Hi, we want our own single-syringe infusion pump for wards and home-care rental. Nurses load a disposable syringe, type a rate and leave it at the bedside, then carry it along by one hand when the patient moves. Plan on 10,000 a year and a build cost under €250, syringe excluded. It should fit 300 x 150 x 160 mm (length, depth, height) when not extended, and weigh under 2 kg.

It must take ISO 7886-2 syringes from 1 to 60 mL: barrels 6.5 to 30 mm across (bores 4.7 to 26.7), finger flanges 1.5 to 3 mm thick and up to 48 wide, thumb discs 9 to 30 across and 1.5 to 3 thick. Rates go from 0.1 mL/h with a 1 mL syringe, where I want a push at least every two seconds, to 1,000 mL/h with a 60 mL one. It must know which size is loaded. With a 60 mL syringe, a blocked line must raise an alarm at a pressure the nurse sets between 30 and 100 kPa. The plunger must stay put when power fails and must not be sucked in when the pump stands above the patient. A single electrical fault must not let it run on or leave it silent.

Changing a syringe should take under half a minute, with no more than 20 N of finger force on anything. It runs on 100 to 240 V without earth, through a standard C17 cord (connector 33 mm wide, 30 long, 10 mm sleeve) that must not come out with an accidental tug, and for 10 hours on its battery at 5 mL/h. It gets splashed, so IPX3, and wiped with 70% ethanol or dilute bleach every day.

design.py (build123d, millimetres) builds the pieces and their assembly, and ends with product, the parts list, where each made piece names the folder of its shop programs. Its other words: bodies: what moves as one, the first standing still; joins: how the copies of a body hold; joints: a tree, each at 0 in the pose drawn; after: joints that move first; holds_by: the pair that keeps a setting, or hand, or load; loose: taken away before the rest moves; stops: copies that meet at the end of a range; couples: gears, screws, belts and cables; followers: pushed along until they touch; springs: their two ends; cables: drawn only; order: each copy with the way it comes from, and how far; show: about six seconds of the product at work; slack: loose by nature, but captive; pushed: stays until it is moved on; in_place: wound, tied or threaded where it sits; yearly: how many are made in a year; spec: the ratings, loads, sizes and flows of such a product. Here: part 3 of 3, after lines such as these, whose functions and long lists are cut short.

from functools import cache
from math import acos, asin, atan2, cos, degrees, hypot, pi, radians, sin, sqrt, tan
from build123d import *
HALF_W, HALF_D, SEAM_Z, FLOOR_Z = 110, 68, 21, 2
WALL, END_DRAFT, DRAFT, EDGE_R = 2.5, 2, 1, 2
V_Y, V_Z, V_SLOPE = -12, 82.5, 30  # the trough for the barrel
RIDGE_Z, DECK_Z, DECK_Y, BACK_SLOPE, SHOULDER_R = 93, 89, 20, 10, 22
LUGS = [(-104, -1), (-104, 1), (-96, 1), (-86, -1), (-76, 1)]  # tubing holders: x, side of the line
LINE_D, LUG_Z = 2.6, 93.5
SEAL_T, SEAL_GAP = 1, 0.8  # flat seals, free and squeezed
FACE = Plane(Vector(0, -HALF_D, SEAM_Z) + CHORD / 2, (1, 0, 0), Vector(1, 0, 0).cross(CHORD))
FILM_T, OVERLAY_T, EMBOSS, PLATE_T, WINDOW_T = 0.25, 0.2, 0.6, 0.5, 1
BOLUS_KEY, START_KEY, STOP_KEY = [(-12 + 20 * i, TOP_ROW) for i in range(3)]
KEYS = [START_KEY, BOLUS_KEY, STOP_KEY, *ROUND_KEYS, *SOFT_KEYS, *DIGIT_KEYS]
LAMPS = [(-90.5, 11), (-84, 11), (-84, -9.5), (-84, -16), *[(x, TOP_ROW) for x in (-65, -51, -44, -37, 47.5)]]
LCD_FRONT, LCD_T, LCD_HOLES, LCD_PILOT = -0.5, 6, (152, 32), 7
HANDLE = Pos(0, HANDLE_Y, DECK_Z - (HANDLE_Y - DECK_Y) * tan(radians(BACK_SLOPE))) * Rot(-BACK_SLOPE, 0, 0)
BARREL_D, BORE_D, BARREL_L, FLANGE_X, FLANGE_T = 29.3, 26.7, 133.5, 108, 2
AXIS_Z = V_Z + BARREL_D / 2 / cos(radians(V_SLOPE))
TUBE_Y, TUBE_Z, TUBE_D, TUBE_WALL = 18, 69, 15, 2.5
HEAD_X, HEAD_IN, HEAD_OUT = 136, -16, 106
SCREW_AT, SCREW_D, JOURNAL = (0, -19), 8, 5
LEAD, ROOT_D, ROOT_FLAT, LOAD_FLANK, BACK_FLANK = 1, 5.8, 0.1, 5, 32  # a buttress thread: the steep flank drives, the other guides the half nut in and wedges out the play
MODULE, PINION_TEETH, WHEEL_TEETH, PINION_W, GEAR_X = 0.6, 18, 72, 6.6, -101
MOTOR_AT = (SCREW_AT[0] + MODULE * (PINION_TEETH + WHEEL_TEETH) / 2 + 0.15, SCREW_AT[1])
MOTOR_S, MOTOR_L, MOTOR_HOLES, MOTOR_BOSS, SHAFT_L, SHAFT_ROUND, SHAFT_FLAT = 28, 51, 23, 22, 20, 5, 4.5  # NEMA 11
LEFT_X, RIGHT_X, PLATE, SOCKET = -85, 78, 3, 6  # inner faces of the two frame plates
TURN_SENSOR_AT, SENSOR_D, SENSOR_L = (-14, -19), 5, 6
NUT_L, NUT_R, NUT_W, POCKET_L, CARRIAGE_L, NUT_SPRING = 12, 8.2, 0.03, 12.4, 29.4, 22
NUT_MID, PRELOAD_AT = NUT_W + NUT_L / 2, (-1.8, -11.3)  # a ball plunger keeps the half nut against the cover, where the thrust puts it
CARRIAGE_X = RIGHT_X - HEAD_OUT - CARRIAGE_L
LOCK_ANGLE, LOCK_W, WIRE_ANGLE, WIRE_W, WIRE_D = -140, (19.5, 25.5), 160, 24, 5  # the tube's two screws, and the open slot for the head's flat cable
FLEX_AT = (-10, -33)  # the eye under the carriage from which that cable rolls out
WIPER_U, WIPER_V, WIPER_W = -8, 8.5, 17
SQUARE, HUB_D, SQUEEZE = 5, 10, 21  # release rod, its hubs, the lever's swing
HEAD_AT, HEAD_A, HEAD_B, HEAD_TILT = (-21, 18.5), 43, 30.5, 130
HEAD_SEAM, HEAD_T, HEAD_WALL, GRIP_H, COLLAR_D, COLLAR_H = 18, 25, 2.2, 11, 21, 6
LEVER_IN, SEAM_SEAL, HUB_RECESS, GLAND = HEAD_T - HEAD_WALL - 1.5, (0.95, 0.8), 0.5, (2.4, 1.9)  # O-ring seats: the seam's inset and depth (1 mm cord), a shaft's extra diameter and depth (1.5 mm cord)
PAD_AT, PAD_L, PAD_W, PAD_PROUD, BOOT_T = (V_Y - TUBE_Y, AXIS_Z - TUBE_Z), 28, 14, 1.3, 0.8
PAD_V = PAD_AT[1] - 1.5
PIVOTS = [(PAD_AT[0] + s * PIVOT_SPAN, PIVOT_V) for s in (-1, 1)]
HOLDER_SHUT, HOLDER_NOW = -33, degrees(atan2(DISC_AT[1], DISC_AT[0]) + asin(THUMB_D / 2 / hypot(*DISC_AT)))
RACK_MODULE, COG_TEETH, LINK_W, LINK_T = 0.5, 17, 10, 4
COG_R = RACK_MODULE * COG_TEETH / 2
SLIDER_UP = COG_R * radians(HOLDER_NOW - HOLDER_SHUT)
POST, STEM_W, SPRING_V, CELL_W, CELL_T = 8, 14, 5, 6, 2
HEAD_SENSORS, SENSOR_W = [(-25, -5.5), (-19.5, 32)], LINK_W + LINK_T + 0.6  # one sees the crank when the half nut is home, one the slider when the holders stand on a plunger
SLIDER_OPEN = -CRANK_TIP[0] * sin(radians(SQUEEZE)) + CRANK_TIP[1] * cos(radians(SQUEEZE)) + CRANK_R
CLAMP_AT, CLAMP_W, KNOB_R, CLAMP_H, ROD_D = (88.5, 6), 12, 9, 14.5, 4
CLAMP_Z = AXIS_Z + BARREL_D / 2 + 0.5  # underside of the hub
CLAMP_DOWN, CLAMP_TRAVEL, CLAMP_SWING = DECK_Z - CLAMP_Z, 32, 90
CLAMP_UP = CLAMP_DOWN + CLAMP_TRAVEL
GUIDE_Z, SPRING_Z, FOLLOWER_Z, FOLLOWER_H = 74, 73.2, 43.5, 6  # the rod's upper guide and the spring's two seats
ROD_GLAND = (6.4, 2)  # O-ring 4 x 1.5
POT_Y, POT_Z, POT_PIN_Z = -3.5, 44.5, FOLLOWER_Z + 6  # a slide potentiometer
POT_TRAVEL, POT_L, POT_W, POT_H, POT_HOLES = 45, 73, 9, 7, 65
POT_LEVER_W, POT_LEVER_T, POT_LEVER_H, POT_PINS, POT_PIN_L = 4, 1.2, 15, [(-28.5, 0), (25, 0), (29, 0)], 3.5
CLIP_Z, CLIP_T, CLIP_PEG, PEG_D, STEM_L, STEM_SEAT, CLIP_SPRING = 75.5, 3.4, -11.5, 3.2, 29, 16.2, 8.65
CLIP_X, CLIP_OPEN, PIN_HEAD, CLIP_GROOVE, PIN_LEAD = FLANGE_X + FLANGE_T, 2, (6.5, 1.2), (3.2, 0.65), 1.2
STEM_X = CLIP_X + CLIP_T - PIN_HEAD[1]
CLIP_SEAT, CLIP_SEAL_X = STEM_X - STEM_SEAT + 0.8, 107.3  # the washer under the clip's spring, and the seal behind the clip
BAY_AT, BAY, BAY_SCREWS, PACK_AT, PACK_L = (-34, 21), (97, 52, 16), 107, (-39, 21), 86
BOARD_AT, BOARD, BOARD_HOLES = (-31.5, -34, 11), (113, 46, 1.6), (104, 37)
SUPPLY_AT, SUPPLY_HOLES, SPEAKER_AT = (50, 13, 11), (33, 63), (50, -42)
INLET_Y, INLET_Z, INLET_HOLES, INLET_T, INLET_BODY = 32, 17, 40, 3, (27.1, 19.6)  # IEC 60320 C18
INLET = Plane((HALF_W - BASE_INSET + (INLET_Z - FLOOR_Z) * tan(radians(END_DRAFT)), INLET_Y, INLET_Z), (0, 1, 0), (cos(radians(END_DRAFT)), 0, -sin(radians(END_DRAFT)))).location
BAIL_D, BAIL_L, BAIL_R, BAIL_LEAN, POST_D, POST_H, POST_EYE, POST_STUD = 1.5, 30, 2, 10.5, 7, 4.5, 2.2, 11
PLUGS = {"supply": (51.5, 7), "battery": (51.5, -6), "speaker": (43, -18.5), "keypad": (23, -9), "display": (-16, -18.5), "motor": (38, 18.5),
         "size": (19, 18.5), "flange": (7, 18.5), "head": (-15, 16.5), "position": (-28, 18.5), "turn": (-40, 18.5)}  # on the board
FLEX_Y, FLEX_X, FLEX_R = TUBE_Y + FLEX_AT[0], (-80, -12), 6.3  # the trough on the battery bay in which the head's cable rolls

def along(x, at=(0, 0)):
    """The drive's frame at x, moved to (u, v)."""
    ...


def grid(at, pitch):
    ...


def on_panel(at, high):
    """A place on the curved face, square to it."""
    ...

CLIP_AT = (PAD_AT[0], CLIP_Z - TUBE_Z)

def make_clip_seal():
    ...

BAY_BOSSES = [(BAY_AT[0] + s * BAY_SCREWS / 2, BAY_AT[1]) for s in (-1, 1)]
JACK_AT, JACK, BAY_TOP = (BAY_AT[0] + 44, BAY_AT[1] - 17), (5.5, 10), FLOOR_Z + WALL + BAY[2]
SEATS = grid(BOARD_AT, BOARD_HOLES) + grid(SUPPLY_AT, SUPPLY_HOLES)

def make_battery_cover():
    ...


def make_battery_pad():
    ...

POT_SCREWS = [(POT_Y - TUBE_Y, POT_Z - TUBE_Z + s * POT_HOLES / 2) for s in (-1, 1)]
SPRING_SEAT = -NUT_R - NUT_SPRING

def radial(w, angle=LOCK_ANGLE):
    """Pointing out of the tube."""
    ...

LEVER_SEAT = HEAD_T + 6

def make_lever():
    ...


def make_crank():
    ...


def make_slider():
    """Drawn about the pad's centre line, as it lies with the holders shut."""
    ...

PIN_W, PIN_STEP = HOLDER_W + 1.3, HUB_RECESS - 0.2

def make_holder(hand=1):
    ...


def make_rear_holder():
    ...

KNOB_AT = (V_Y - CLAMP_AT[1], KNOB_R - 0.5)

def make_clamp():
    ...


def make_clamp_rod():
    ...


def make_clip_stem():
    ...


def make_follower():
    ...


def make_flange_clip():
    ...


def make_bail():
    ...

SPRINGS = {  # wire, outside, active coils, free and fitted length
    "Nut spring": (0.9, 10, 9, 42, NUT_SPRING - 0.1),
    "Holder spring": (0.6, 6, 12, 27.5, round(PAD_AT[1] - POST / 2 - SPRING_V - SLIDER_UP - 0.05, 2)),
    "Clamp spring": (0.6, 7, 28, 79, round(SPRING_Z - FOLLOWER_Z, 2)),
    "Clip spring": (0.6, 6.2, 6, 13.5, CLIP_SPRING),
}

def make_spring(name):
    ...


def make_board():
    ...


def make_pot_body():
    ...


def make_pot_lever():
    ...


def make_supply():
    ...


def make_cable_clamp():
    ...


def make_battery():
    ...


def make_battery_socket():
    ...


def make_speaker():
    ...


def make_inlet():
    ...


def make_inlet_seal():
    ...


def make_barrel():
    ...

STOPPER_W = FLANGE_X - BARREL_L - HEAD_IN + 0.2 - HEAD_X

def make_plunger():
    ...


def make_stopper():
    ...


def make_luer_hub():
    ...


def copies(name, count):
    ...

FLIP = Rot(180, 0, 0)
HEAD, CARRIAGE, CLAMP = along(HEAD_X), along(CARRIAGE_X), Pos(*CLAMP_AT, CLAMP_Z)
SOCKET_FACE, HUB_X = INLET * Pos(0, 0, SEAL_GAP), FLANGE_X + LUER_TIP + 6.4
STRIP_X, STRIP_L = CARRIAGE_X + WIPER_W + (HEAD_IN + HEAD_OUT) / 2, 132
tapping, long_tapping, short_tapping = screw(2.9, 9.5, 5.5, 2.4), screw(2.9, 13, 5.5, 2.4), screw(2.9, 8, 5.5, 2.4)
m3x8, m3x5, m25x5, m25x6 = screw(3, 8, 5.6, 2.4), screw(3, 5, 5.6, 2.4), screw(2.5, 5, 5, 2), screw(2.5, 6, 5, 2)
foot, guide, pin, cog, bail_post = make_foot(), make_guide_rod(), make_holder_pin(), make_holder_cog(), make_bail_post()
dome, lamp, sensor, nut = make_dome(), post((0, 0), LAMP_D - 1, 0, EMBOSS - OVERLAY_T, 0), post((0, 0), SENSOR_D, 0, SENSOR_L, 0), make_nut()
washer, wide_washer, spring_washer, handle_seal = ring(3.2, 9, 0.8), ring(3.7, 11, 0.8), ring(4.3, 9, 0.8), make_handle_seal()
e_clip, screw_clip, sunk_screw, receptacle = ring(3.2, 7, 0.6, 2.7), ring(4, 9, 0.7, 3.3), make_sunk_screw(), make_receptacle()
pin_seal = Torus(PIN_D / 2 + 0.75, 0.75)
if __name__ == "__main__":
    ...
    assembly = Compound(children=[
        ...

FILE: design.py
        HEAD * Pos(*HEAD_SENSORS[1], SENSOR_W) * sensor,
        HEAD * Pos(*PIVOTS[0]) * Rot(0, 0, HOLDER_NOW) * make_holder(),  # Holder-1
        HEAD * Pos(*PIVOTS[1]) * Rot(0, 0, 180 - HOLDER_NOW) * make_rear_holder(),  # Rear holder-1
        *[HEAD * Pos(*at, PIN_W) * pin for at in PIVOTS],  # Holder pin
        *[HEAD * Pos(*at, HUB_RECESS + GLAND[1] / 2) * pin_seal for at in PIVOTS],  # Pin seal
        *[HEAD * Pos(*at, LINK_W) * Rot(0, 0, angle) * cog for at, angle in zip(PIVOTS, (0, 180))],  # Holder cog
        HEAD * Pos(PAD_AT[0], SLIDER_UP, LINK_W) * make_slider(),  # Slider-1
        HEAD * Pos(PAD_AT[0], SLIDER_UP + SPRING_V, LINK_W + LINK_T / 2) * Rot(-90, 0, 0) * make_spring("Holder spring"),  # Holder spring-1
        HEAD * make_crank(),  # Crank-1
        HEAD * make_lever(),  # Lever-1
        HEAD * Pos(0, 0, HEAD_T - GLAND[1] / 2) * Torus(HUB_D / 2 + 0.75, 0.75),  # Lever seal-1
        HEAD * Pos(0, 0, LEVER_SEAT) * m3x8,  # Lever screw-1
        CLAMP * make_clamp(),  # Clamp-1
        CLAMP * Pos(0, 0, CLAMP_H - 2) * make_clamp_rod(),  # Clamp rod-1
        Pos(*CLAMP_AT, GUIDE_Z + ROD_GLAND[1] / 2) * Torus(ROD_D / 2 + 0.75, 0.75),  # Rod seal-1
        Pos(*CLAMP_AT, SPRING_Z) * spring_washer,  # Clamp washer-1
        Pos(*CLAMP_AT, FOLLOWER_Z) * make_spring("Clamp spring"),  # Clamp spring-1
        Pos(*CLAMP_AT, FOLLOWER_Z) * make_follower(),  # Size follower-1
        Pos(*CLAMP_AT, FOLLOWER_Z - FOLLOWER_H - 0.6) * Rot(0, 0, 180) * e_clip,  # E-clip-1
        along(RIGHT_X, (POT_Y - TUBE_Y, POT_Z - TUBE_Z)) * Rot(0, 0, -90) * make_pot_body(),  # Size potentiometer-1
        along(RIGHT_X, (POT_Y - TUBE_Y, POT_PIN_Z - POT_TRAVEL / 2 - TUBE_Z)) * Rot(0, 0, -90) * make_pot_lever(),  # Size slider-1
        *[along(RIGHT_X + PLATE, at) * m3x5 for at in POT_SCREWS],  # Potentiometer screw
        along(CLIP_X, CLIP_AT) * make_flange_clip(),  # Flange clip-1
        along(STEM_X, CLIP_AT) * make_clip_stem(),  # Clip stem-1
        along(CLIP_SEAL_X) * make_clip_seal(),  # Clip seal-1
        along(CLIP_SEAT, CLIP_AT) * make_spring("Clip spring"),  # Clip spring-1
        along(STEM_X - STEM_SEAT, CLIP_AT) * spring_washer,  # Clip washer-1
        along(STEM_X - STEM_SEAT - 0.6, CLIP_AT) * Rot(0, 0, 90) * e_clip,  # E-clip-2
        Pos(BOARD_AT) * make_board(),  # Control board-1
        Pos(SUPPLY_AT) * make_supply(),  # Power supply-1
        Pos(FLEX_X[1] + 5, FLEX_Y, BAY_TOP + WALL) * make_cable_clamp(),  # Cable clamp-1
        *[Pos(*at, BOARD_AT[2] + BOARD[2]) * short_tapping for at in SEATS],  # Board screw
        Pos(*SPEAKER_AT, FLOOR_Z + WALL + 1) * make_speaker(),  # Speaker-1
        Pos(*JACK_AT, BAY_TOP + WALL) * make_battery_socket(),  # Battery socket-1
        Pos(*PACK_AT, FLOOR_Z + WALL + 1.4) * make_battery(),  # Battery-1
        Pos(*PACK_AT, FLOOR_Z + WALL) * make_battery_pad(),  # Battery pad-1
        Pos(*BAY_AT, FLOOR_Z) * make_battery_cover(),  # Battery cover-1
        *[Pos(*at, FLOOR_Z + 0.15) * FLIP * sunk_screw for at in BAY_BOSSES],  # Battery screw
        SOCKET_FACE * Pos(0, 0, -SEAL_T) * make_inlet_seal(),  # Inlet seal-1
        SOCKET_FACE * make_inlet(),  # Mains inlet-1
        *[SOCKET_FACE * Pos(7 * s, -2, -16.3) * receptacle for s in (-1, 1)],  # Mains terminal
        *[SOCKET_FACE * Pos(s * INLET_HOLES / 2, 0, INLET_T) * bail_post for s in (-1, 1)],  # Bail post
        *[INLET * Pos(s * INLET_HOLES / 2, 0, -WALL) * FLIP * nut for s in (-1, 1)],  # Inlet nut
        SOCKET_FACE * Pos(0, 0, INLET_T + POST_EYE) * Rot(BAIL_LEAN, 0, 0) * make_bail(),  # Cord bail-1
        along(FLANGE_X, PAD_AT) * make_barrel(),  # Syringe barrel-1
        along(HEAD_X - 0.1, PAD_AT) * make_plunger(),  # Syringe plunger-1
        along(HEAD_X - 0.1 + STOPPER_W, PAD_AT) * make_stopper(),  # Syringe stopper-1
        along(HUB_X, PAD_AT) * make_luer_hub(),  # Line hub-1
    ])

CREAM, GREY, DARK, BLACK = "#ddd8c8 plastic", "#5c6268 plastic", "#3c3f43 plastic", "#1b1b1d plastic"
MADE = {
    "Upper case": ("PC-ABS V0", CREAM), "Lower case": ("PC-ABS V0", "#4a4d50 plastic"), "Battery cover": ("PC-ABS V0", "#4a4d50 plastic"),
    "Case gasket": ("silicone", "#4a4d50 rubber"), "Foot": ("rubber EPDM", "black rubber"), "Battery pad": ("foam", "black foam"), "Handle": ("PA6-GF30", CREAM),
    "Keypad": ("PET", "#c3d6e0 plastic"), "Key circuit": ("PET", "white plastic"), "Window": ("PC", "clear"), "Name plate": ("PC", "#2d2f7c plastic"),
    "Motor plate": ("PPS-GF40", BLACK), "End plate": ("PPS-GF40", BLACK), "Guide rod": ("stainless steel 303", "stainless steel"),
    "Lead screw": ("stainless steel 303", "stainless steel"), "Wheel": ("acetal (POM)", "white plastic"), "Pinion": ("PA6", "white plastic"),
    "Carriage": ("acetal (POM)", "white plastic"), "Carriage cover": ("acetal (POM)", "white plastic"), "Half nut": ("PA6", "white plastic"),
    "Drive tube": ("stainless steel 316", "stainless steel"), "Release rod": ("stainless steel 303", "stainless steel"), "Tube bush": ("acetal (POM)", BLACK),
    "Head front": ("PBT-GF30", GREY), "Head back": ("PBT-GF30", GREY), "Lever": ("PA6-GF30", "#2a2a2c plastic"), "Crank": ("PA6-GF30", "white plastic"),
    "Slider": ("PBT-GF30", "white plastic"), "Holder cog": ("PA6-GF30", BLACK), "Holder": ("PA6-GF30", BLACK), "Rear holder": ("PA6-GF30", BLACK),
    "Holder pin": ("stainless steel 316", "stainless steel"), "Force pad": ("PBT-GF30", BLACK), "Clamp": ("PA6-GF30", DARK),
    "Clamp rod": ("stainless steel 316", "stainless steel"), "Size follower": ("acetal (POM)", BLACK), "Flange clip": ("PA6-GF30", "#2a2a2c plastic"),
    "Clip stem": ("stainless steel 316", "stainless steel"), "Bail post": ("stainless steel 304", "stainless steel"),
    "Cord bail": ("stainless steel 304", "stainless steel"), "Control board": ("FR4", "green circuit board"),
    **{name: ("stainless steel 304", "stainless steel") for name in SPRINGS}, "Clamp spring": ("spring steel", "zinc steel"),
    **{name: ("rubber EPDM", "black rubber") for name in ("Handle seal", "Inlet seal", "Clip seal", "Pad boot")},
}
STANDARD = {
    "TAPPING 2.9x13": ["Case screw", "Cover screw", "Head screw"], "TAPPING 2.9x9.5": ["Frame screw", "Sensor screw"],
    "TAPPING 2.9x8": ["Handle screw", "Display screw", "Bearing screw", "Board screw"],
    "ISO7045 M3x8": ["Rod screw", "Lever screw"], "ISO7045 M3x5": ["Potentiometer screw"], "ISO7045 M2.5x5": ["Motor screw"], "ISO7045 M2.5x6": ["Tube screw"],  # fitted with thread locker
    "ISO10511 M3": ["Inlet nut"], "ISO7089 M4": ["Clip washer", "Clamp washer"], "DIN6799 4": ["Thrust clip", "Wheel clip"], "DIN6799 3.2": ["E-clip"],
    "BEARING 625": ["Bearing outer", "Bearing inner"], "ORING 15x1.5": ["Tube seal"], "ORING 18x1": ["Bush seal"], "ORING 4x1.5": ["Rod seal"],
    "ORING 3x1.5": ["Pin seal"], "ORING 10x1.5": ["Lever seal"],
}
MOTOR, POT = "NEMA 11 stepper motor 28 x 51, D shaft 5, 0.12 N m, 0.67 A, 9.2 ohm", "slide potentiometer 45 mm, mono, 10k linear"
SUPPLY, SYRINGE = "potted medical power supply with flying leads, 100-240 V to 12 V, 15 W, class II, with fuse", "disposable syringe 60 mL, luer lock"
UNITS = {  # as sold, material, finish, grams
    "Motor": (MOTOR, "laminated steel", "black paint", 197), "Motor shaft": (MOTOR, "stainless steel 303", "ground steel", 3),
    "Size potentiometer": (POT, "zinc steel", "zinc steel", 6.5), "Size slider": (POT, "acetal (POM)", BLACK, 0.5),
    "Power supply": (SUPPLY, "PBT-GF30 V0", BLACK, 60),
    "Mains terminal": ("fully insulated push-on terminal 4.8", "PA6 V0", "#b03028 plastic", 0.6),
    "Cable clamp": ("self-adhesive flat cable clamp", "PA6", "white plastic", 0.3),
    "Display": ("graphic LCD module 240 x 64, amber LED backlight, 5 V 0.4 W", "glass", "#f28a00 plastic", 110),
    "Key dome": ("snap dome contact 6 mm, 3 N", "stainless spring steel 301", "stainless steel", 0.02),
    "Indicator LED": ("chip LED 5 mA", "epoxy", "#d9e86a plastic", 0.01),
    "Position strip": ("membrane potentiometer 125 mm, 10k, self-adhesive", "PET", BLACK, 1),
    "Wiper": ("ball plunger 4 x 8, press-in, 2 N", "stainless steel 303", "stainless steel", 0.6),
    "Ball plunger": ("ball plunger 4 x 8, press-in, 7 N", "stainless steel 303", "stainless steel", 0.6),
    "Photo sensor": ("reflective photo sensor 5 x 6", "PBT-GF30", BLACK, 0.2),
    "Force sensor": ("planar beam load cell 26 x 15, 150 N, 2 mV/V, on an 8-way flat cable", "stainless steel 304", "stainless steel", 5),
    "Head seal": ("O-ring 70 x 1, silicone", "silicone", "black rubber", 0.2),
    "Battery screw": ("countersunk tapping screw ISO 7050 2.9 x 9.5", "stainless steel A2", "stainless steel", 0.4),
    "Speaker": ("alarm loudspeaker, 28 across, 8 ohm, 0.5 W", "zinc steel", "zinc steel", 5.5),
    "Battery": ("NiMH battery pack 7.2 V 2.3 Ah with fuse and thermistor", "nickel steel", "#2f7d4a plastic", 175),
    "Mains inlet": ("IEC appliance inlet C18, class II, screwed", "PA6 V0", BLACK, 11),
    "Battery socket": ("panel socket connector, 3-way, 2 mm pitch, 2 A", "PA6 V0", "white plastic", 0.8),
    "Handle washer": ("large washer ISO 7093 M3.5", "stainless steel 304", "stainless steel", 0.5),
    "Bearing washer": ("large washer ISO 7093 M3", "stainless steel 304", "stainless steel", 0.3),
    "Cable sleeve": ("silicone sleeve 4 x 5, 7 long", "silicone", "white rubber", 0.04),
    "Crank pin": ("spring pin ISO 8752 2 x 8", "stainless spring steel 301", "stainless steel", 0.1),
    "Tube circlip": ("external circlip DIN 471 15", "spring steel", "blackened steel", 0.7),
    "Bush circlip": ("external circlip DIN 471 20", "spring steel", "blackened steel", 1.2),
    "Syringe barrel": (SYRINGE, "PP medical", "clear", 16), "Syringe plunger": (SYRINGE, "PP medical", "#7c8088 plastic", 13),
    "Syringe stopper": (SYRINGE, "rubber", "black rubber", 4), "Line hub": ("extension line with female luer lock", "PP medical", "white plastic", 1),
}
PIECES = {name: {"folder": name.lower().replace(" ", "_"), "material": material, "finish": finish} for name, (material, finish) in MADE.items()}
PIECES |= {name: {"bought": size} | ({} if size.startswith(("BEARING", "ORING")) else {"material": "stainless steel A2", "finish": "stainless steel"}) for size, names in STANDARD.items() for name in names}
PIECES |= {name: dict(zip(("bought", "material", "finish", "grams"), unit)) for name, unit in UNITS.items()}
for name in ("Keypad", "Key circuit", "Key dome", "Tube circlip", "Bush circlip"):
    PIECES[name]["flexible"] = True


def thread(male, d, pitch, at, z0, z1):
    return {"male": male, "d": d, "pitch": pitch, "from": [*at, z0], "to": [*at, z1]}


PIECES["Motor"]["threads"] = [thread(False, 2.5, 0.45, at, 0, -2.5) for at in grid((0, 0), (MOTOR_HOLES,) * 2)]
PIECES["Size potentiometer"]["threads"] = [thread(False, 3, 0.5, (s * POT_HOLES / 2, 0), -1, 0) for s in (-1, 1)]
PIECES["Battery screw"]["threads"] = [thread(True, 2.9, -1.1, (0, 0), -1.3, -9.5)]
PIECES["Bail post"]["threads"] = [thread(True, 3, 0.5, (0, 0), -1, -POST_STUD)]


def spot(place, *at):
    return list((place * Pos(*at)).position)


def plug(name):
    """The mouth of a connector on the board; wires go into it from above."""
    return (BOARD_AT[0] + PLUGS[name][0], BOARD_AT[1] + PLUGS[name][1], BOARD_AT[2] + BOARD[2] + 6), -Z


def wires(d, colours, pitch, *through):
    """Cores side by side. Each point is a place and a heading, with its body in front if that isn't the frame."""
    colours = colours.split()
    shifts = [Vector(pitch) * (k - (len(colours) - 1) / 2) for k in range(len(colours))]
    return [{"d": d, "finish": f"{colour} plastic", "through": [[(["frame"] + body)[-1], list(Vector(*at) + shift), list(way)] for *body, at, way in through]}
            for colour, shift in zip(colours, shifts)]


def put(names, way, travel=30):
    return {"put": [names] if isinstance(names, str) else names, "from": list(way), "travel": travel}


X, Y, Z = Vector(1, 0, 0), Vector(0, 1, 0), Vector(0, 0, 1)
OUT, HANDLE_UP, INLET_OUT, LOCK = FACE.z_dir, HANDLE.z_axis.direction, INLET.z_axis.direction, (CARRIAGE * radial(0)).z_axis.direction
OPEN_BY, UNLOAD, WIRE_HOLE = SLIDER_OPEN - SLIDER_UP + 0.1, Z.rotate(Axis.X, 10), CARRIAGE * radial(WIRE_W, WIRE_ANGLE)
LINE_Z, IN_TUBE, STEP = LUG_Z - 5, Vector(4.1, 0).rotate(Axis.Z, WIRE_ANGLE), (X + Y) * 0.9
FLEX_LOW, FLEX_BEND, FLEX_END = BAY_TOP + WALL + 1.7, (CARRIAGE_X + FLEX_X[1] - 65) / 2, Vector(*plug("head")[0]) + Vector(3, 0, -5)

FLEX_IN = [  # the head's flat cable: along the release rod and out of the tube's slot,
    ("head", spot(HEAD, -8, 3, 9.4), Y), ("head", spot(HEAD, IN_TUBE.X, IN_TUBE.Y, 6), -X), ("head", spot(CARRIAGE, IN_TUBE.X, IN_TUBE.Y, WIRE_W + 3), -X),
    *[("head", spot(WIRE_HOLE, 0, 0, r), WIRE_HOLE.z_axis.direction) for r in (4.8, 12)]]
FLEX_OUT = [  # then through the carriage's eye, and in a rolling loop to its clamp
    ("head", spot(CARRIAGE, -16, -6, WIPER_W + 1), -Z), ("head", spot(CARRIAGE, -12, -28, WIPER_W + 1), -Z), *[("head", spot(CARRIAGE, *FLEX_AT, w), -X) for w in (12, -4)],
    ((FLEX_BEND - FLEX_R, FLEX_Y, FLEX_LOW + FLEX_R - 1), -Z), *[((x, FLEX_Y, FLEX_LOW), X) for x in (FLEX_BEND + 3, FLEX_X[1] + 10)],
    ((2, -2, 29), -Y), ((-14, -16, 29), -X), (tuple(FLEX_END + X * 7 + Z * 3), -X - Z), (tuple(FLEX_END), -X)]
BRANCHES = [[("head", spot(HEAD, PAD_AT[0] + 5, PAD_V - 10, CELL_W + 1), Y - 2 * Z), ("head", spot(HEAD, -18, 10, 8), Y - Z)]] * 4 + [
    [("head", spot(HEAD, u + 2, v, SENSOR_W + 4), Y), ("head", spot(HEAD, -16.5, 10, 16), -X), ("head", spot(HEAD, -15, 8.5, 9), Y - Z)] for u, v in HEAD_SENSORS for _ in range(2)]
CABLES = [
    *wires(LINE_D, "white", X, ("syringe", (HUB_X - 17, V_Y, AXIS_Z), -X), ((LUGS[-1][0] + 2, V_Y, LINE_Z), -X), ((-HALF_W + 2, V_Y, LINE_Z), -X)),
    *[wires(2, colour, X, (spot(SOCKET_FACE, 7 * s, -2, -23.5), -X), (spot(SOCKET_FACE, 7 * s, -2, -31), -X), ((66, 47 + 2 * s, 22), Y - X), ((50 + 3 * s, 40, 22), -Y))[0] for s, colour in ((-1, "blue"), (1, "brown"))],
    *wires(1.5, "black red", Z * 2.5, ((45, -14, 23), -Y), ((32, -24, 26), -X), plug("supply")),
    *wires(1.2, "black white red", Y * 2, ((PACK_AT[0] + PACK_L / 2, JACK_AT[1], 12), X), ((*JACK_AT, BAY_TOP - 3), Z)),
    *wires(1.2, "black white red", STEP * 1.4, ((*JACK_AT, BAY_TOP + 6), Z), ((12, -20, 32), -Y), plug("battery")),
    *wires(1, "black red", STEP * 1.6, ((SPEAKER_AT[0] - 8, SPEAKER_AT[1], 8), Z), ((28, -50, 23), -X), plug("speaker")),
    *wires(1, "black orange red blue", X * 2, ((LEFT_X + MOTOR_L - 5, 45, 36), -Z), ((-10, 30, 26), X), ((20, 10, 27), -Y), plug("motor")),
    *wires(1, "red grey grey grey black", X * 2, (spot(FACE.location, -47.5, -17, LCD_FRONT - LCD_T - 1.6), -OUT), plug("display")),
    *[{**core, "through": wires(0.3, "orange " * 8, Z.rotate(Axis.X, WIRE_ANGLE - 180) * 0.4, *branch, *FLEX_IN)[k]["through"] + core["through"]}
      for k, (branch, core) in enumerate(zip(BRANCHES, wires(0.3, "orange " * 8, Y * 0.4, *FLEX_OUT)))],
    *wires(0.8, "black white red", STEP, ((STRIP_X - STRIP_L / 2 + 1, TUBE_Y + WIPER_U, 86), -X), ((-80, 2, 80), -Y - Z), ((-80, -25, 64), -Z), ((-74, -22, 30), X - Z), plug("position")),
    *wires(0.8, "black white red", X + Z * 0.5, ((RIGHT_X - 8, POT_Y, POT_Z + POT_PINS[0][0]), -Y), ((68, -26, 28), -X - Y), ((10, -24, 32), -X), plug("size")),
    *wires(0.8, "black blue white red", Y, ((RIGHT_X + PLATE - SENSOR_L, V_Y, CLIP_Z), -X), ((74, -30, 62), -Z), ((66, -32, 35), -X), ((0, -32, 35), -X), plug("flange")),
    *wires(0.8, "black blue white red", Y, (spot(along(LEFT_X), *TURN_SENSOR_AT), X), ((-80, -4, 36), -Z - Y), plug("turn")),
]
TURNING = 360 / LEAD * WHEEL_TEETH / PINION_TEETH  # motor degrees a millimetre
LOADING = {"clamp lift": CLAMP_UP, "clamp turn": CLAMP_SWING, "lever": SQUEEZE}
KNOB, FINGER = spot(CLAMP, 0, *KNOB_AT), spot(HEAD, -27, 42, HEAD_T + 5)
ACTS = [
    {"act": "lift", "mate": "bench", "grip": "Handle-1", "at": spot(HANDLE, 0, 0, 25), "by": ["weight"], "curve": [[0, 0], [1, 16], [100, 16]]},
    {"act": "plug in cord", "mate": "IEC C17 connector", "hold": "Upper case-1", "at": spot(SOCKET_FACE, 0, 0), "by": ["contact springs of the connector"], "curve": [[0, 0], [6, 20], [15, 25], [16, 50]]},
    {"act": "key press", "mate": "fingertip", "grip": "Keypad-1", "at": spot(on_panel(START_KEY, EMBOSS), 0, 0), "hold": "Upper case-1",
     "by": ["bought snap dome"], "curve": [[0, 0], [0.2, 3], [0.35, 1.5], [0.45, 4]]},
    {"act": "spring clamp", "joint": "clamp lift", "from": CLAMP_DOWN, "to": CLAMP_UP, "grip": "Clamp-1", "at": KNOB, "hold": "Upper case-1", "by": ["Clamp spring-1", ["Rod seal-1", "Clamp rod-1"], "grease"], "curve": [[CLAMP_DOWN, 7], [CLAMP_UP, 14.5]]},
    {"act": "turn clamp aside", "joint": "clamp turn", "from": 0, "to": CLAMP_SWING, "grip": "Clamp-1", "at": KNOB, "hold": "Upper case-1",
     "by": [["Rod seal-1", "Clamp rod-1"], "friction of the rod's clip under the follower"], "curve": [[0, 0.6], [CLAMP_SWING, 0.5]]},
    {"act": "squeeze lever", "joint": "lever", "from": 0, "to": SQUEEZE, "grip": "Lever-1", "at": FINGER, "hold": "Head back-1", "by": ["Nut spring-1", "Holder spring-1"], "curve": [[0, 8], [13, 9.5], [13.5, 13.5], [SQUEEZE, 15]]},
    {"act": "slide head", "joint": "head", "from": 0, "to": HEAD_OUT, "grip": "Head front-1", "at": spot(HEAD, *HEAD_AT, 10), "hold": "Upper case-1",  # with the lever squeezed
     "by": [["Tube seal-1", "Drive tube-1"], "grease"], "curve": [[0, 6], [2, 4], [HEAD_OUT, 4]]},
    {"act": "syringe plunger", "joint": "plunger", "from": HEAD_IN, "to": HEAD_OUT, "grip": "Syringe plunger-1", "at": [HEAD_X - 2, V_Y, AXIS_Z], "hold": "Syringe barrel-1",
     "by": [["Syringe stopper-1", "Syringe barrel-1"], "suction"], "curve": [[HEAD_IN, 10], [HEAD_IN + 2, 7], [HEAD_OUT, 7]]},
    {"act": "luer lock", "mate": "luer female lock", "grip": "Line hub-1", "at": [HUB_X - 8, V_Y, AXIS_Z], "hold": "Syringe barrel-1", "by": [["Line hub-1", "Syringe barrel-1"]], "curve": [[0, 3], [200, 8], [250, 100]]},
    {"act": "seat syringe", "joint": "syringe", "from": 70, "to": 0, "grip": "Syringe barrel-1", "at": [40, V_Y, AXIS_Z], "hold": "Upper case-1",
     "by": [["Syringe barrel-1", "Flange clip-1"], "the sprung clip's lead-in and friction"], "curve": [[70, -0.3], [6, -0.3], [5, 7], [2, 9], [1.5, 3], [0, 3]]},
]
BODIES = {
    "frame": ["Lower case-1", "Upper case-1"],
    "rotor": ["Motor shaft-1", "Pinion-1"],
    "screw": ["Lead screw-1", "Wheel-1", "Bearing inner-1", "Thrust clip-1", "Wheel clip-1"],
    "head": ["Head front-1", "Head back-1", "Drive tube-1", "Tube circlip-1", "Force pad-1", "Force sensor-1", *copies("Head screw", 3),
             "Sensor screw-1", "Pad boot-1", "Head seal-1", "Lever seal-1", *copies("Pin seal", 2), "Photo sensor-3", "Photo sensor-4", "Ball plunger-1",
             "Carriage-1", "Carriage cover-1", *copies("Cover screw", 4), "Wiper-1", *copies("Tube screw", 2), "Cable sleeve-1", "Nut spring-1", "Holder spring-1"],
    "lever": ["Lever-1", "Lever screw-1", "Release rod-1", "Crank-1", "Crank pin-1", "Half nut-1"],
    "slider": ["Slider-1"],
    "front holder": ["Holder-1", "Holder pin-1", "Holder cog-1"],
    "rear holder": ["Rear holder-1", "Holder pin-2", "Holder cog-2"],
    "follower": ["Size follower-1", "Size slider-1"],
    "clamp": ["Clamp-1", "Clamp rod-1", "E-clip-1"],
    "clip": ["Flange clip-1", "Clip stem-1", "Clip washer-1", "E-clip-2"],
    "bail": ["Cord bail-1"],
    "syringe": ["Syringe barrel-1", "Line hub-1"],
    "plunger": ["Syringe plunger-1", "Syringe stopper-1"],
}

product = {
    "name": "Syringe infusion pump",
    "yearly": 10000,
    "pieces": PIECES,
    "bodies": BODIES,
    "joins": [
        *[[name, "Lower case-1", "glue"] for name in [*copies("Foot", 4), "Speaker-1", "Battery socket-1", "Cable clamp-1"]],
        *[[name, "Upper case-1", "glue"] for name in ("Key circuit-1", "Window-1", "Name plate-1", "Position strip-1", "Clip seal-1")],
        *[[name, "Key circuit-1", "glue"] for name in ["Keypad-1", *copies("Key dome", len(KEYS)), *copies("Indicator LED", len(LAMPS))]],
        ["Keypad-1", "Window-1", "glue"], ["Keypad-1", "Upper case-1", "glue"], ["Battery pad-1", "Battery cover-1", "glue"], ["Photo sensor-1", "Motor plate-1", "glue"], ["Photo sensor-2", "End plate-1", "glue"],
        ["Photo sensor-3", "Head back-1", "glue"], ["Photo sensor-4", "Head back-1", "glue"], ["Pad boot-1", "Head front-1", "glue"],
        ["Pinion-1", "Motor shaft-1", "press"], ["Wheel-1", "Lead screw-1", "press"], ["Bearing inner-1", "Lead screw-1", "press"],
        ["Crank pin-1", "Release rod-1", "press"], ["Wiper-1", "Carriage-1", "press"], ["Cable sleeve-1", "Carriage-1", "press"], ["Drive tube-1", "Head front-1", "press"],
        ["Crank-1", "Release rod-1", "press"], ["Ball plunger-1", "Carriage-1", "press"], ["Size slider-1", "Size follower-1", "press"],
        ["Clip stem-1", "Flange clip-1", "press"], ["Clamp rod-1", "Clamp-1", "press"], ["Bush circlip-1", "Tube bush-1", "snap"],
        ["Force pad-1", "Force sensor-1", "press"], *[[name, "Mains inlet-1", "press"] for name in copies("Mains terminal", 2)],
        ["Line hub-1", "Syringe barrel-1", "press"],  # a luer taper, drawn tight by hand with the collar's thread
        *[[name, f"Holder pin-{k}", "press"] for k, holder in ((1, "Holder-1"), (2, "Rear holder-1")) for name in (holder, f"Holder cog-{k}")],
    ],
    "joints": [
        {"name": "motor", "type": "hinge", "on": "frame", "moves": "rotor", "at": spot(along(LEFT_X), *MOTOR_AT), "axis": list(X), "range": [HEAD_IN * TURNING, HEAD_OUT * TURNING]},
        {"name": "screw", "type": "hinge", "on": "frame", "moves": "screw", "at": spot(along(LEFT_X), *SCREW_AT), "axis": list(X)},
        {"name": "head", "type": "slide", "on": "frame", "moves": "head", "at": spot(CARRIAGE, 0, 0), "axis": list(X), "range": [HEAD_IN, HEAD_OUT]},
        {"name": "lever", "type": "hinge", "on": "head", "moves": "lever", "at": spot(HEAD, 0, 0), "axis": list(-X), "range": [0, SQUEEZE]},
        {"name": "slider", "type": "slide", "on": "head", "moves": "slider", "at": spot(HEAD, *PAD_AT, LINK_W), "axis": list(Z), "range": [-SLIDER_UP, OPEN_BY]},
        {"name": "front holder", "type": "hinge", "on": "head", "moves": "front holder", "at": spot(HEAD, *PIVOTS[0]), "axis": list(X)},
        {"name": "rear holder", "type": "hinge", "on": "head", "moves": "rear holder", "at": spot(HEAD, *PIVOTS[1]), "axis": list(-X)},
        {"name": "clamp lift", "type": "slide", "on": "frame", "moves": "follower", "at": [*CLAMP_AT, DECK_Z], "axis": list(Z), "range": [CLAMP_DOWN, CLAMP_UP]},
        {"name": "clamp turn", "type": "hinge", "on": "follower", "moves": "clamp", "at": [*CLAMP_AT, CLAMP_Z], "axis": list(-Z), "after": {"clamp lift": CLAMP_UP}, "holds_by": ["Clamp-1", "Upper case-1"]},  # the tower's rib, in the hub's keyway or its parking seat
        {"name": "clip", "type": "slide", "on": "frame", "moves": "clip", "at": spot(along(CLIP_X), *CLIP_AT), "axis": list(X), "range": [-1.3, CLIP_OPEN]},
        {"name": "bail", "type": "hinge", "on": "frame", "moves": "bail", "at": spot(SOCKET_FACE, 0, 0, INLET_T + POST_EYE), "axis": list(Y), "slack": True},
        {"name": "syringe", "type": "slide", "on": "frame", "moves": "syringe", "at": [FLANGE_X, V_Y, AXIS_Z], "axis": list(UNLOAD), "range": [0, 70], "loose": True,
         "after": LOADING},
        {"name": "plunger", "type": "slide", "on": "syringe", "moves": "plunger", "at": [FLANGE_X, V_Y, AXIS_Z], "axis": list(X), "range": [HEAD_IN, HEAD_OUT]},
    ],
    "couples": [
        {"follows": "screw", "drive": "motor", "ratio": -PINION_TEETH / WHEEL_TEETH, "between": ["Wheel-1", "Pinion-1"]},
        {"follows": "head", "drive": "screw", "ratio": -LEAD / 360, "between": ["Half nut-1", "Lead screw-1"]},  # free while the lever is squeezed
        *[{"follows": f"{side} holder", "drive": "slider", "ratio": degrees(1 / COG_R), "between": [f"Holder cog-{k}", "Slider-1"]} for k, side in ((1, "front"), (2, "rear"))],
    ],
    "followers": [
        {"joint": "slider", "between": ["Slider-1", "Crank-1"], "pushed": True},
        {"joint": "plunger", "between": ["Syringe plunger-1", "Pad boot-1"], "pushed": True},  # the holders also keep it from running ahead
    ],
    "stops": [
        {"joint": "head", "at": HEAD_IN, "between": ["Carriage cover-1", "Motor plate-1"]},
        {"joint": "head", "at": HEAD_OUT, "between": ["Carriage-1", "End plate-1"]},
        {"joint": "clip", "at": CLIP_OPEN, "between": ["Clip washer-1", "Upper case-1"]},
        {"joint": "lever", "at": SQUEEZE, "between": ["Crank-1", "Head front-1"]},
        {"joint": "clamp lift", "at": CLAMP_DOWN, "between": ["Clamp-1", "Upper case-1"]},
        {"joint": "clamp lift", "at": CLAMP_UP, "between": ["Size follower-1", "End plate-1"]},
    ],
    "springs": [
        {"copy": "Nut spring-1", "from": ["head", spot(CARRIAGE, SPRING_SEAT + 0.1, SCREW_AT[1], NUT_MID)], "to": ["lever", spot(CARRIAGE, -NUT_R, SCREW_AT[1], NUT_MID)]},
        {"copy": "Holder spring-1", "from": ["slider", spot(HEAD, PAD_AT[0], SLIDER_UP + SPRING_V, LINK_W + LINK_T / 2)], "to": ["head", spot(HEAD, PAD_AT[0], PAD_AT[1] - POST / 2, LINK_W + LINK_T / 2)]},
        {"copy": "Clamp spring-1", "from": ["follower", [*CLAMP_AT, FOLLOWER_Z]], "to": ["frame", [*CLAMP_AT, SPRING_Z]]},
        {"copy": "Clip spring-1", "from": ["clip", [CLIP_SEAT, V_Y, CLIP_Z]], "to": ["frame", [CLIP_SEAT + CLIP_SPRING, V_Y, CLIP_Z]]},
    ],
    "cables": CABLES,
    "order": [
        {"group": "carriage", "steps": [
            {"put": ["Carriage-1"]}, put("Ball plunger-1", -X), put("Half nut-1", -X), put("Nut spring-1", -X), put("Carriage cover-1", -X), put(copies("Cover screw", 4), -X), put("Wiper-1", Z)]},
        {"group": "drive", "steps": [
            {"put": ["Motor plate-1"]}, put(["Bearing outer-1", "Bearing inner-1"], -X), put(copies("Bearing washer", 2), -X), put(copies("Bearing screw", 2), -X), put(["Motor-1", "Motor shaft-1"], X),
            put(copies("Motor screw", 4), -X), put("Photo sensor-1", -X), put("Lead screw-1", X, 40), put("Thrust clip-1", -Y), put(copies("Guide rod", 2), X),
            put(["Rod screw-1", "Rod screw-3"], -X), put("Pinion-1", -X), put("Wheel-1", -X), put("Wheel clip-1", -Y), put("@carriage", X, 170), put("End plate-1", X),
            put(["Rod screw-2", "Rod screw-4"], X), put("Photo sensor-2", -X, 12), put(["Size potentiometer-1", "Size slider-1"], -X, 18), put("Size follower-1", X), put(copies("Potentiometer screw", 2), X)]},
        {"group": "release", "steps": [{"put": ["Release rod-1"]}, put("Crank pin-1", Z), put("Crank-1", X)]},
        {"group": "back", "steps": [
            {"put": ["Head back-1"]}, put(["Photo sensor-3", "Photo sensor-4"], -X), put("Slider-1", -X), put("Holder spring-1", -X), put("Force sensor-1", -X), put("Sensor screw-1", -X), put("Force pad-1", -X)]},
        {"group": "head", "steps": [  # the flat cable has no plug: it is led through the tube before the release rod, and hangs out of its end until the tube is in the carriage
            {"put": ["Head front-1"]}, put("Drive tube-1", -X), put("Tube circlip-1", X), put("Pad boot-1", X), put(copies("Holder pin", 2), X), put(copies("Pin seal", 2), -X), put(["Holder-1", "Rear holder-1"], -X),
            put(copies("Holder cog", 2), X), put("@release", X, 240), put("Head seal-1", X), put("@back", X),
            put(copies("Head screw", 3), X), put("Lever seal-1", X), put("Lever-1", X), put("Lever screw-1", X)]},
        {"group": "bush", "steps": [{"put": ["Tube bush-1"]}, put("Tube seal-1", -X), put("Bush seal-1", -X)]},
        {"group": "clip", "steps": [{"put": ["Flange clip-1"]}, put("Clip stem-1", X)]},
        {"group": "clamp", "steps": [{"put": ["Clamp-1"]}, put("Clamp rod-1", Z, 100)]},
        {"group": "top", "steps": [
            {"put": ["Upper case-1"]}, put("Handle-1", HANDLE_UP), put(copies("Handle seal", 2), -HANDLE_UP, 20), put(copies("Handle washer", 2), -HANDLE_UP, 20), put(copies("Handle screw", 2), -HANDLE_UP, 20),
            put(["Key circuit-1", "Name plate-1"], OUT), put("Window-1", OUT), put(copies("Key dome", len(KEYS)) + copies("Indicator LED", len(LAMPS)), OUT), put("Keypad-1", OUT),
            put("Position strip-1", -Z, 80), {"put": ["Display-1"], "path": [list(-OUT * 12), list(-Z * 70)]}, put(copies("Display screw", 4), -OUT, 15),
            put("@bush", X), {"put": ["Bush circlip-1"], "path": [list(-X * 7), list(-Z * 70)]},
            put("Clip seal-1", X), put("@clamp", Z, 100), put("Rod seal-1", -Z, 70), put("Clamp washer-1", -Z, 70), put("Clamp spring-1", -Z, 70),
            put("@drive", -Z, 90), put(copies("Frame screw", 4), -Z, 60), put("Clip spring-1", -Z, 70), put("Clip washer-1", -Z, 70), put("@clip", X), put("E-clip-2", -Z, 70),
            {"put": ["E-clip-1"], "path": [list(X * 8), list(-Z * 40)]}, put("@head", X, 200), put(copies("Tube screw", 2), LOCK, 15), put("Cable sleeve-1", WIRE_HOLE.z_axis.direction, 8)]},
        {"put": ["Lower case-1"]}, put(copies("Foot", 4), -Z), put("Speaker-1", Z), put("Battery socket-1", Z), put("Cable clamp-1", Z), put("Power supply-1", Z, 50), put("Control board-1", Z, 50),
        put(copies("Board screw", 8), Z, 50), put("Inlet seal-1", INLET_OUT), put("Mains inlet-1", INLET_OUT), put(copies("Bail post", 2), INLET_OUT), put(copies("Inlet nut", 2), -INLET_OUT, 8),
        put(copies("Mains terminal", 2), -INLET_OUT, 9), {"put": ["Cord bail-1"], "in_place": "opened"}, put("Case gasket-1", Z, 50), put("@top", Z, 70), put(copies("Case screw", 4), -Z, 70),
        put("Battery-1", -Z), put("Battery pad-1", -Z), put("Battery cover-1", -Z), put(copies("Battery screw", 2), -Z),
        {"group": "syringe", "steps": [{"put": ["Syringe barrel-1", "Syringe plunger-1", "Syringe stopper-1"]}, put("Line hub-1", -X)]},
        put("@syringe", UNLOAD, 70),  # by the user, with the clamp turned aside and the lever squeezed
    ],
    "show": [{"light": True, "seconds": 0.5}, {"move": {"motor": HEAD_IN * TURNING}, "seconds": 3, "steady": True}, {"move": {"clamp lift": CLAMP_UP}, "seconds": 0.5},
             {"move": {"clamp turn": CLAMP_SWING}, "seconds": 0.8}, {"move": {"lever": SQUEEZE}, "seconds": 0.7}, {"move": {"syringe": 70}, "seconds": 0.7}],
    "spec": {
        "size": [None, 140, 130], "grams": 1700, "volts": 230, "watts": 15, "ip": 3, "run_hours": 10, "range_c": [5, 40],  # IPX3
        "mates": [["Syringe barrel-1", "luer male lock"], ["Line hub-1", "luer female lock"]],
        "wetted": ["Syringe barrel-1", "Syringe stopper-1", "Line hub-1"], "meets": ["water", "ethanol"],
        "flows": [{"of": "water", "bar": 1.1, "in": [FLANGE_X - BARREL_L + 3, V_Y, AXIS_Z], "out": [HUB_X - 16, V_Y, AXIS_Z], "bore": 1.2}],
        "work": [{"drive": "motor", "by": "motor", "out": "head", "travel": 110, "newtons": 100, "rated": 37}],  # running torque, half the holding torque at the driver's 0.42 A
        "loads": [{"on": "Force pad-1", "newtons": 100, "way": list(X), "at": spot(HEAD, *PAD_AT)}, {"on": "Handle-1", "newtons": 67, "way": list(Z), "at": spot(HANDLE, 0, 0, 23)}],
        "acts": [{**act, "source": "worked"} for act in ACTS],
    },
}
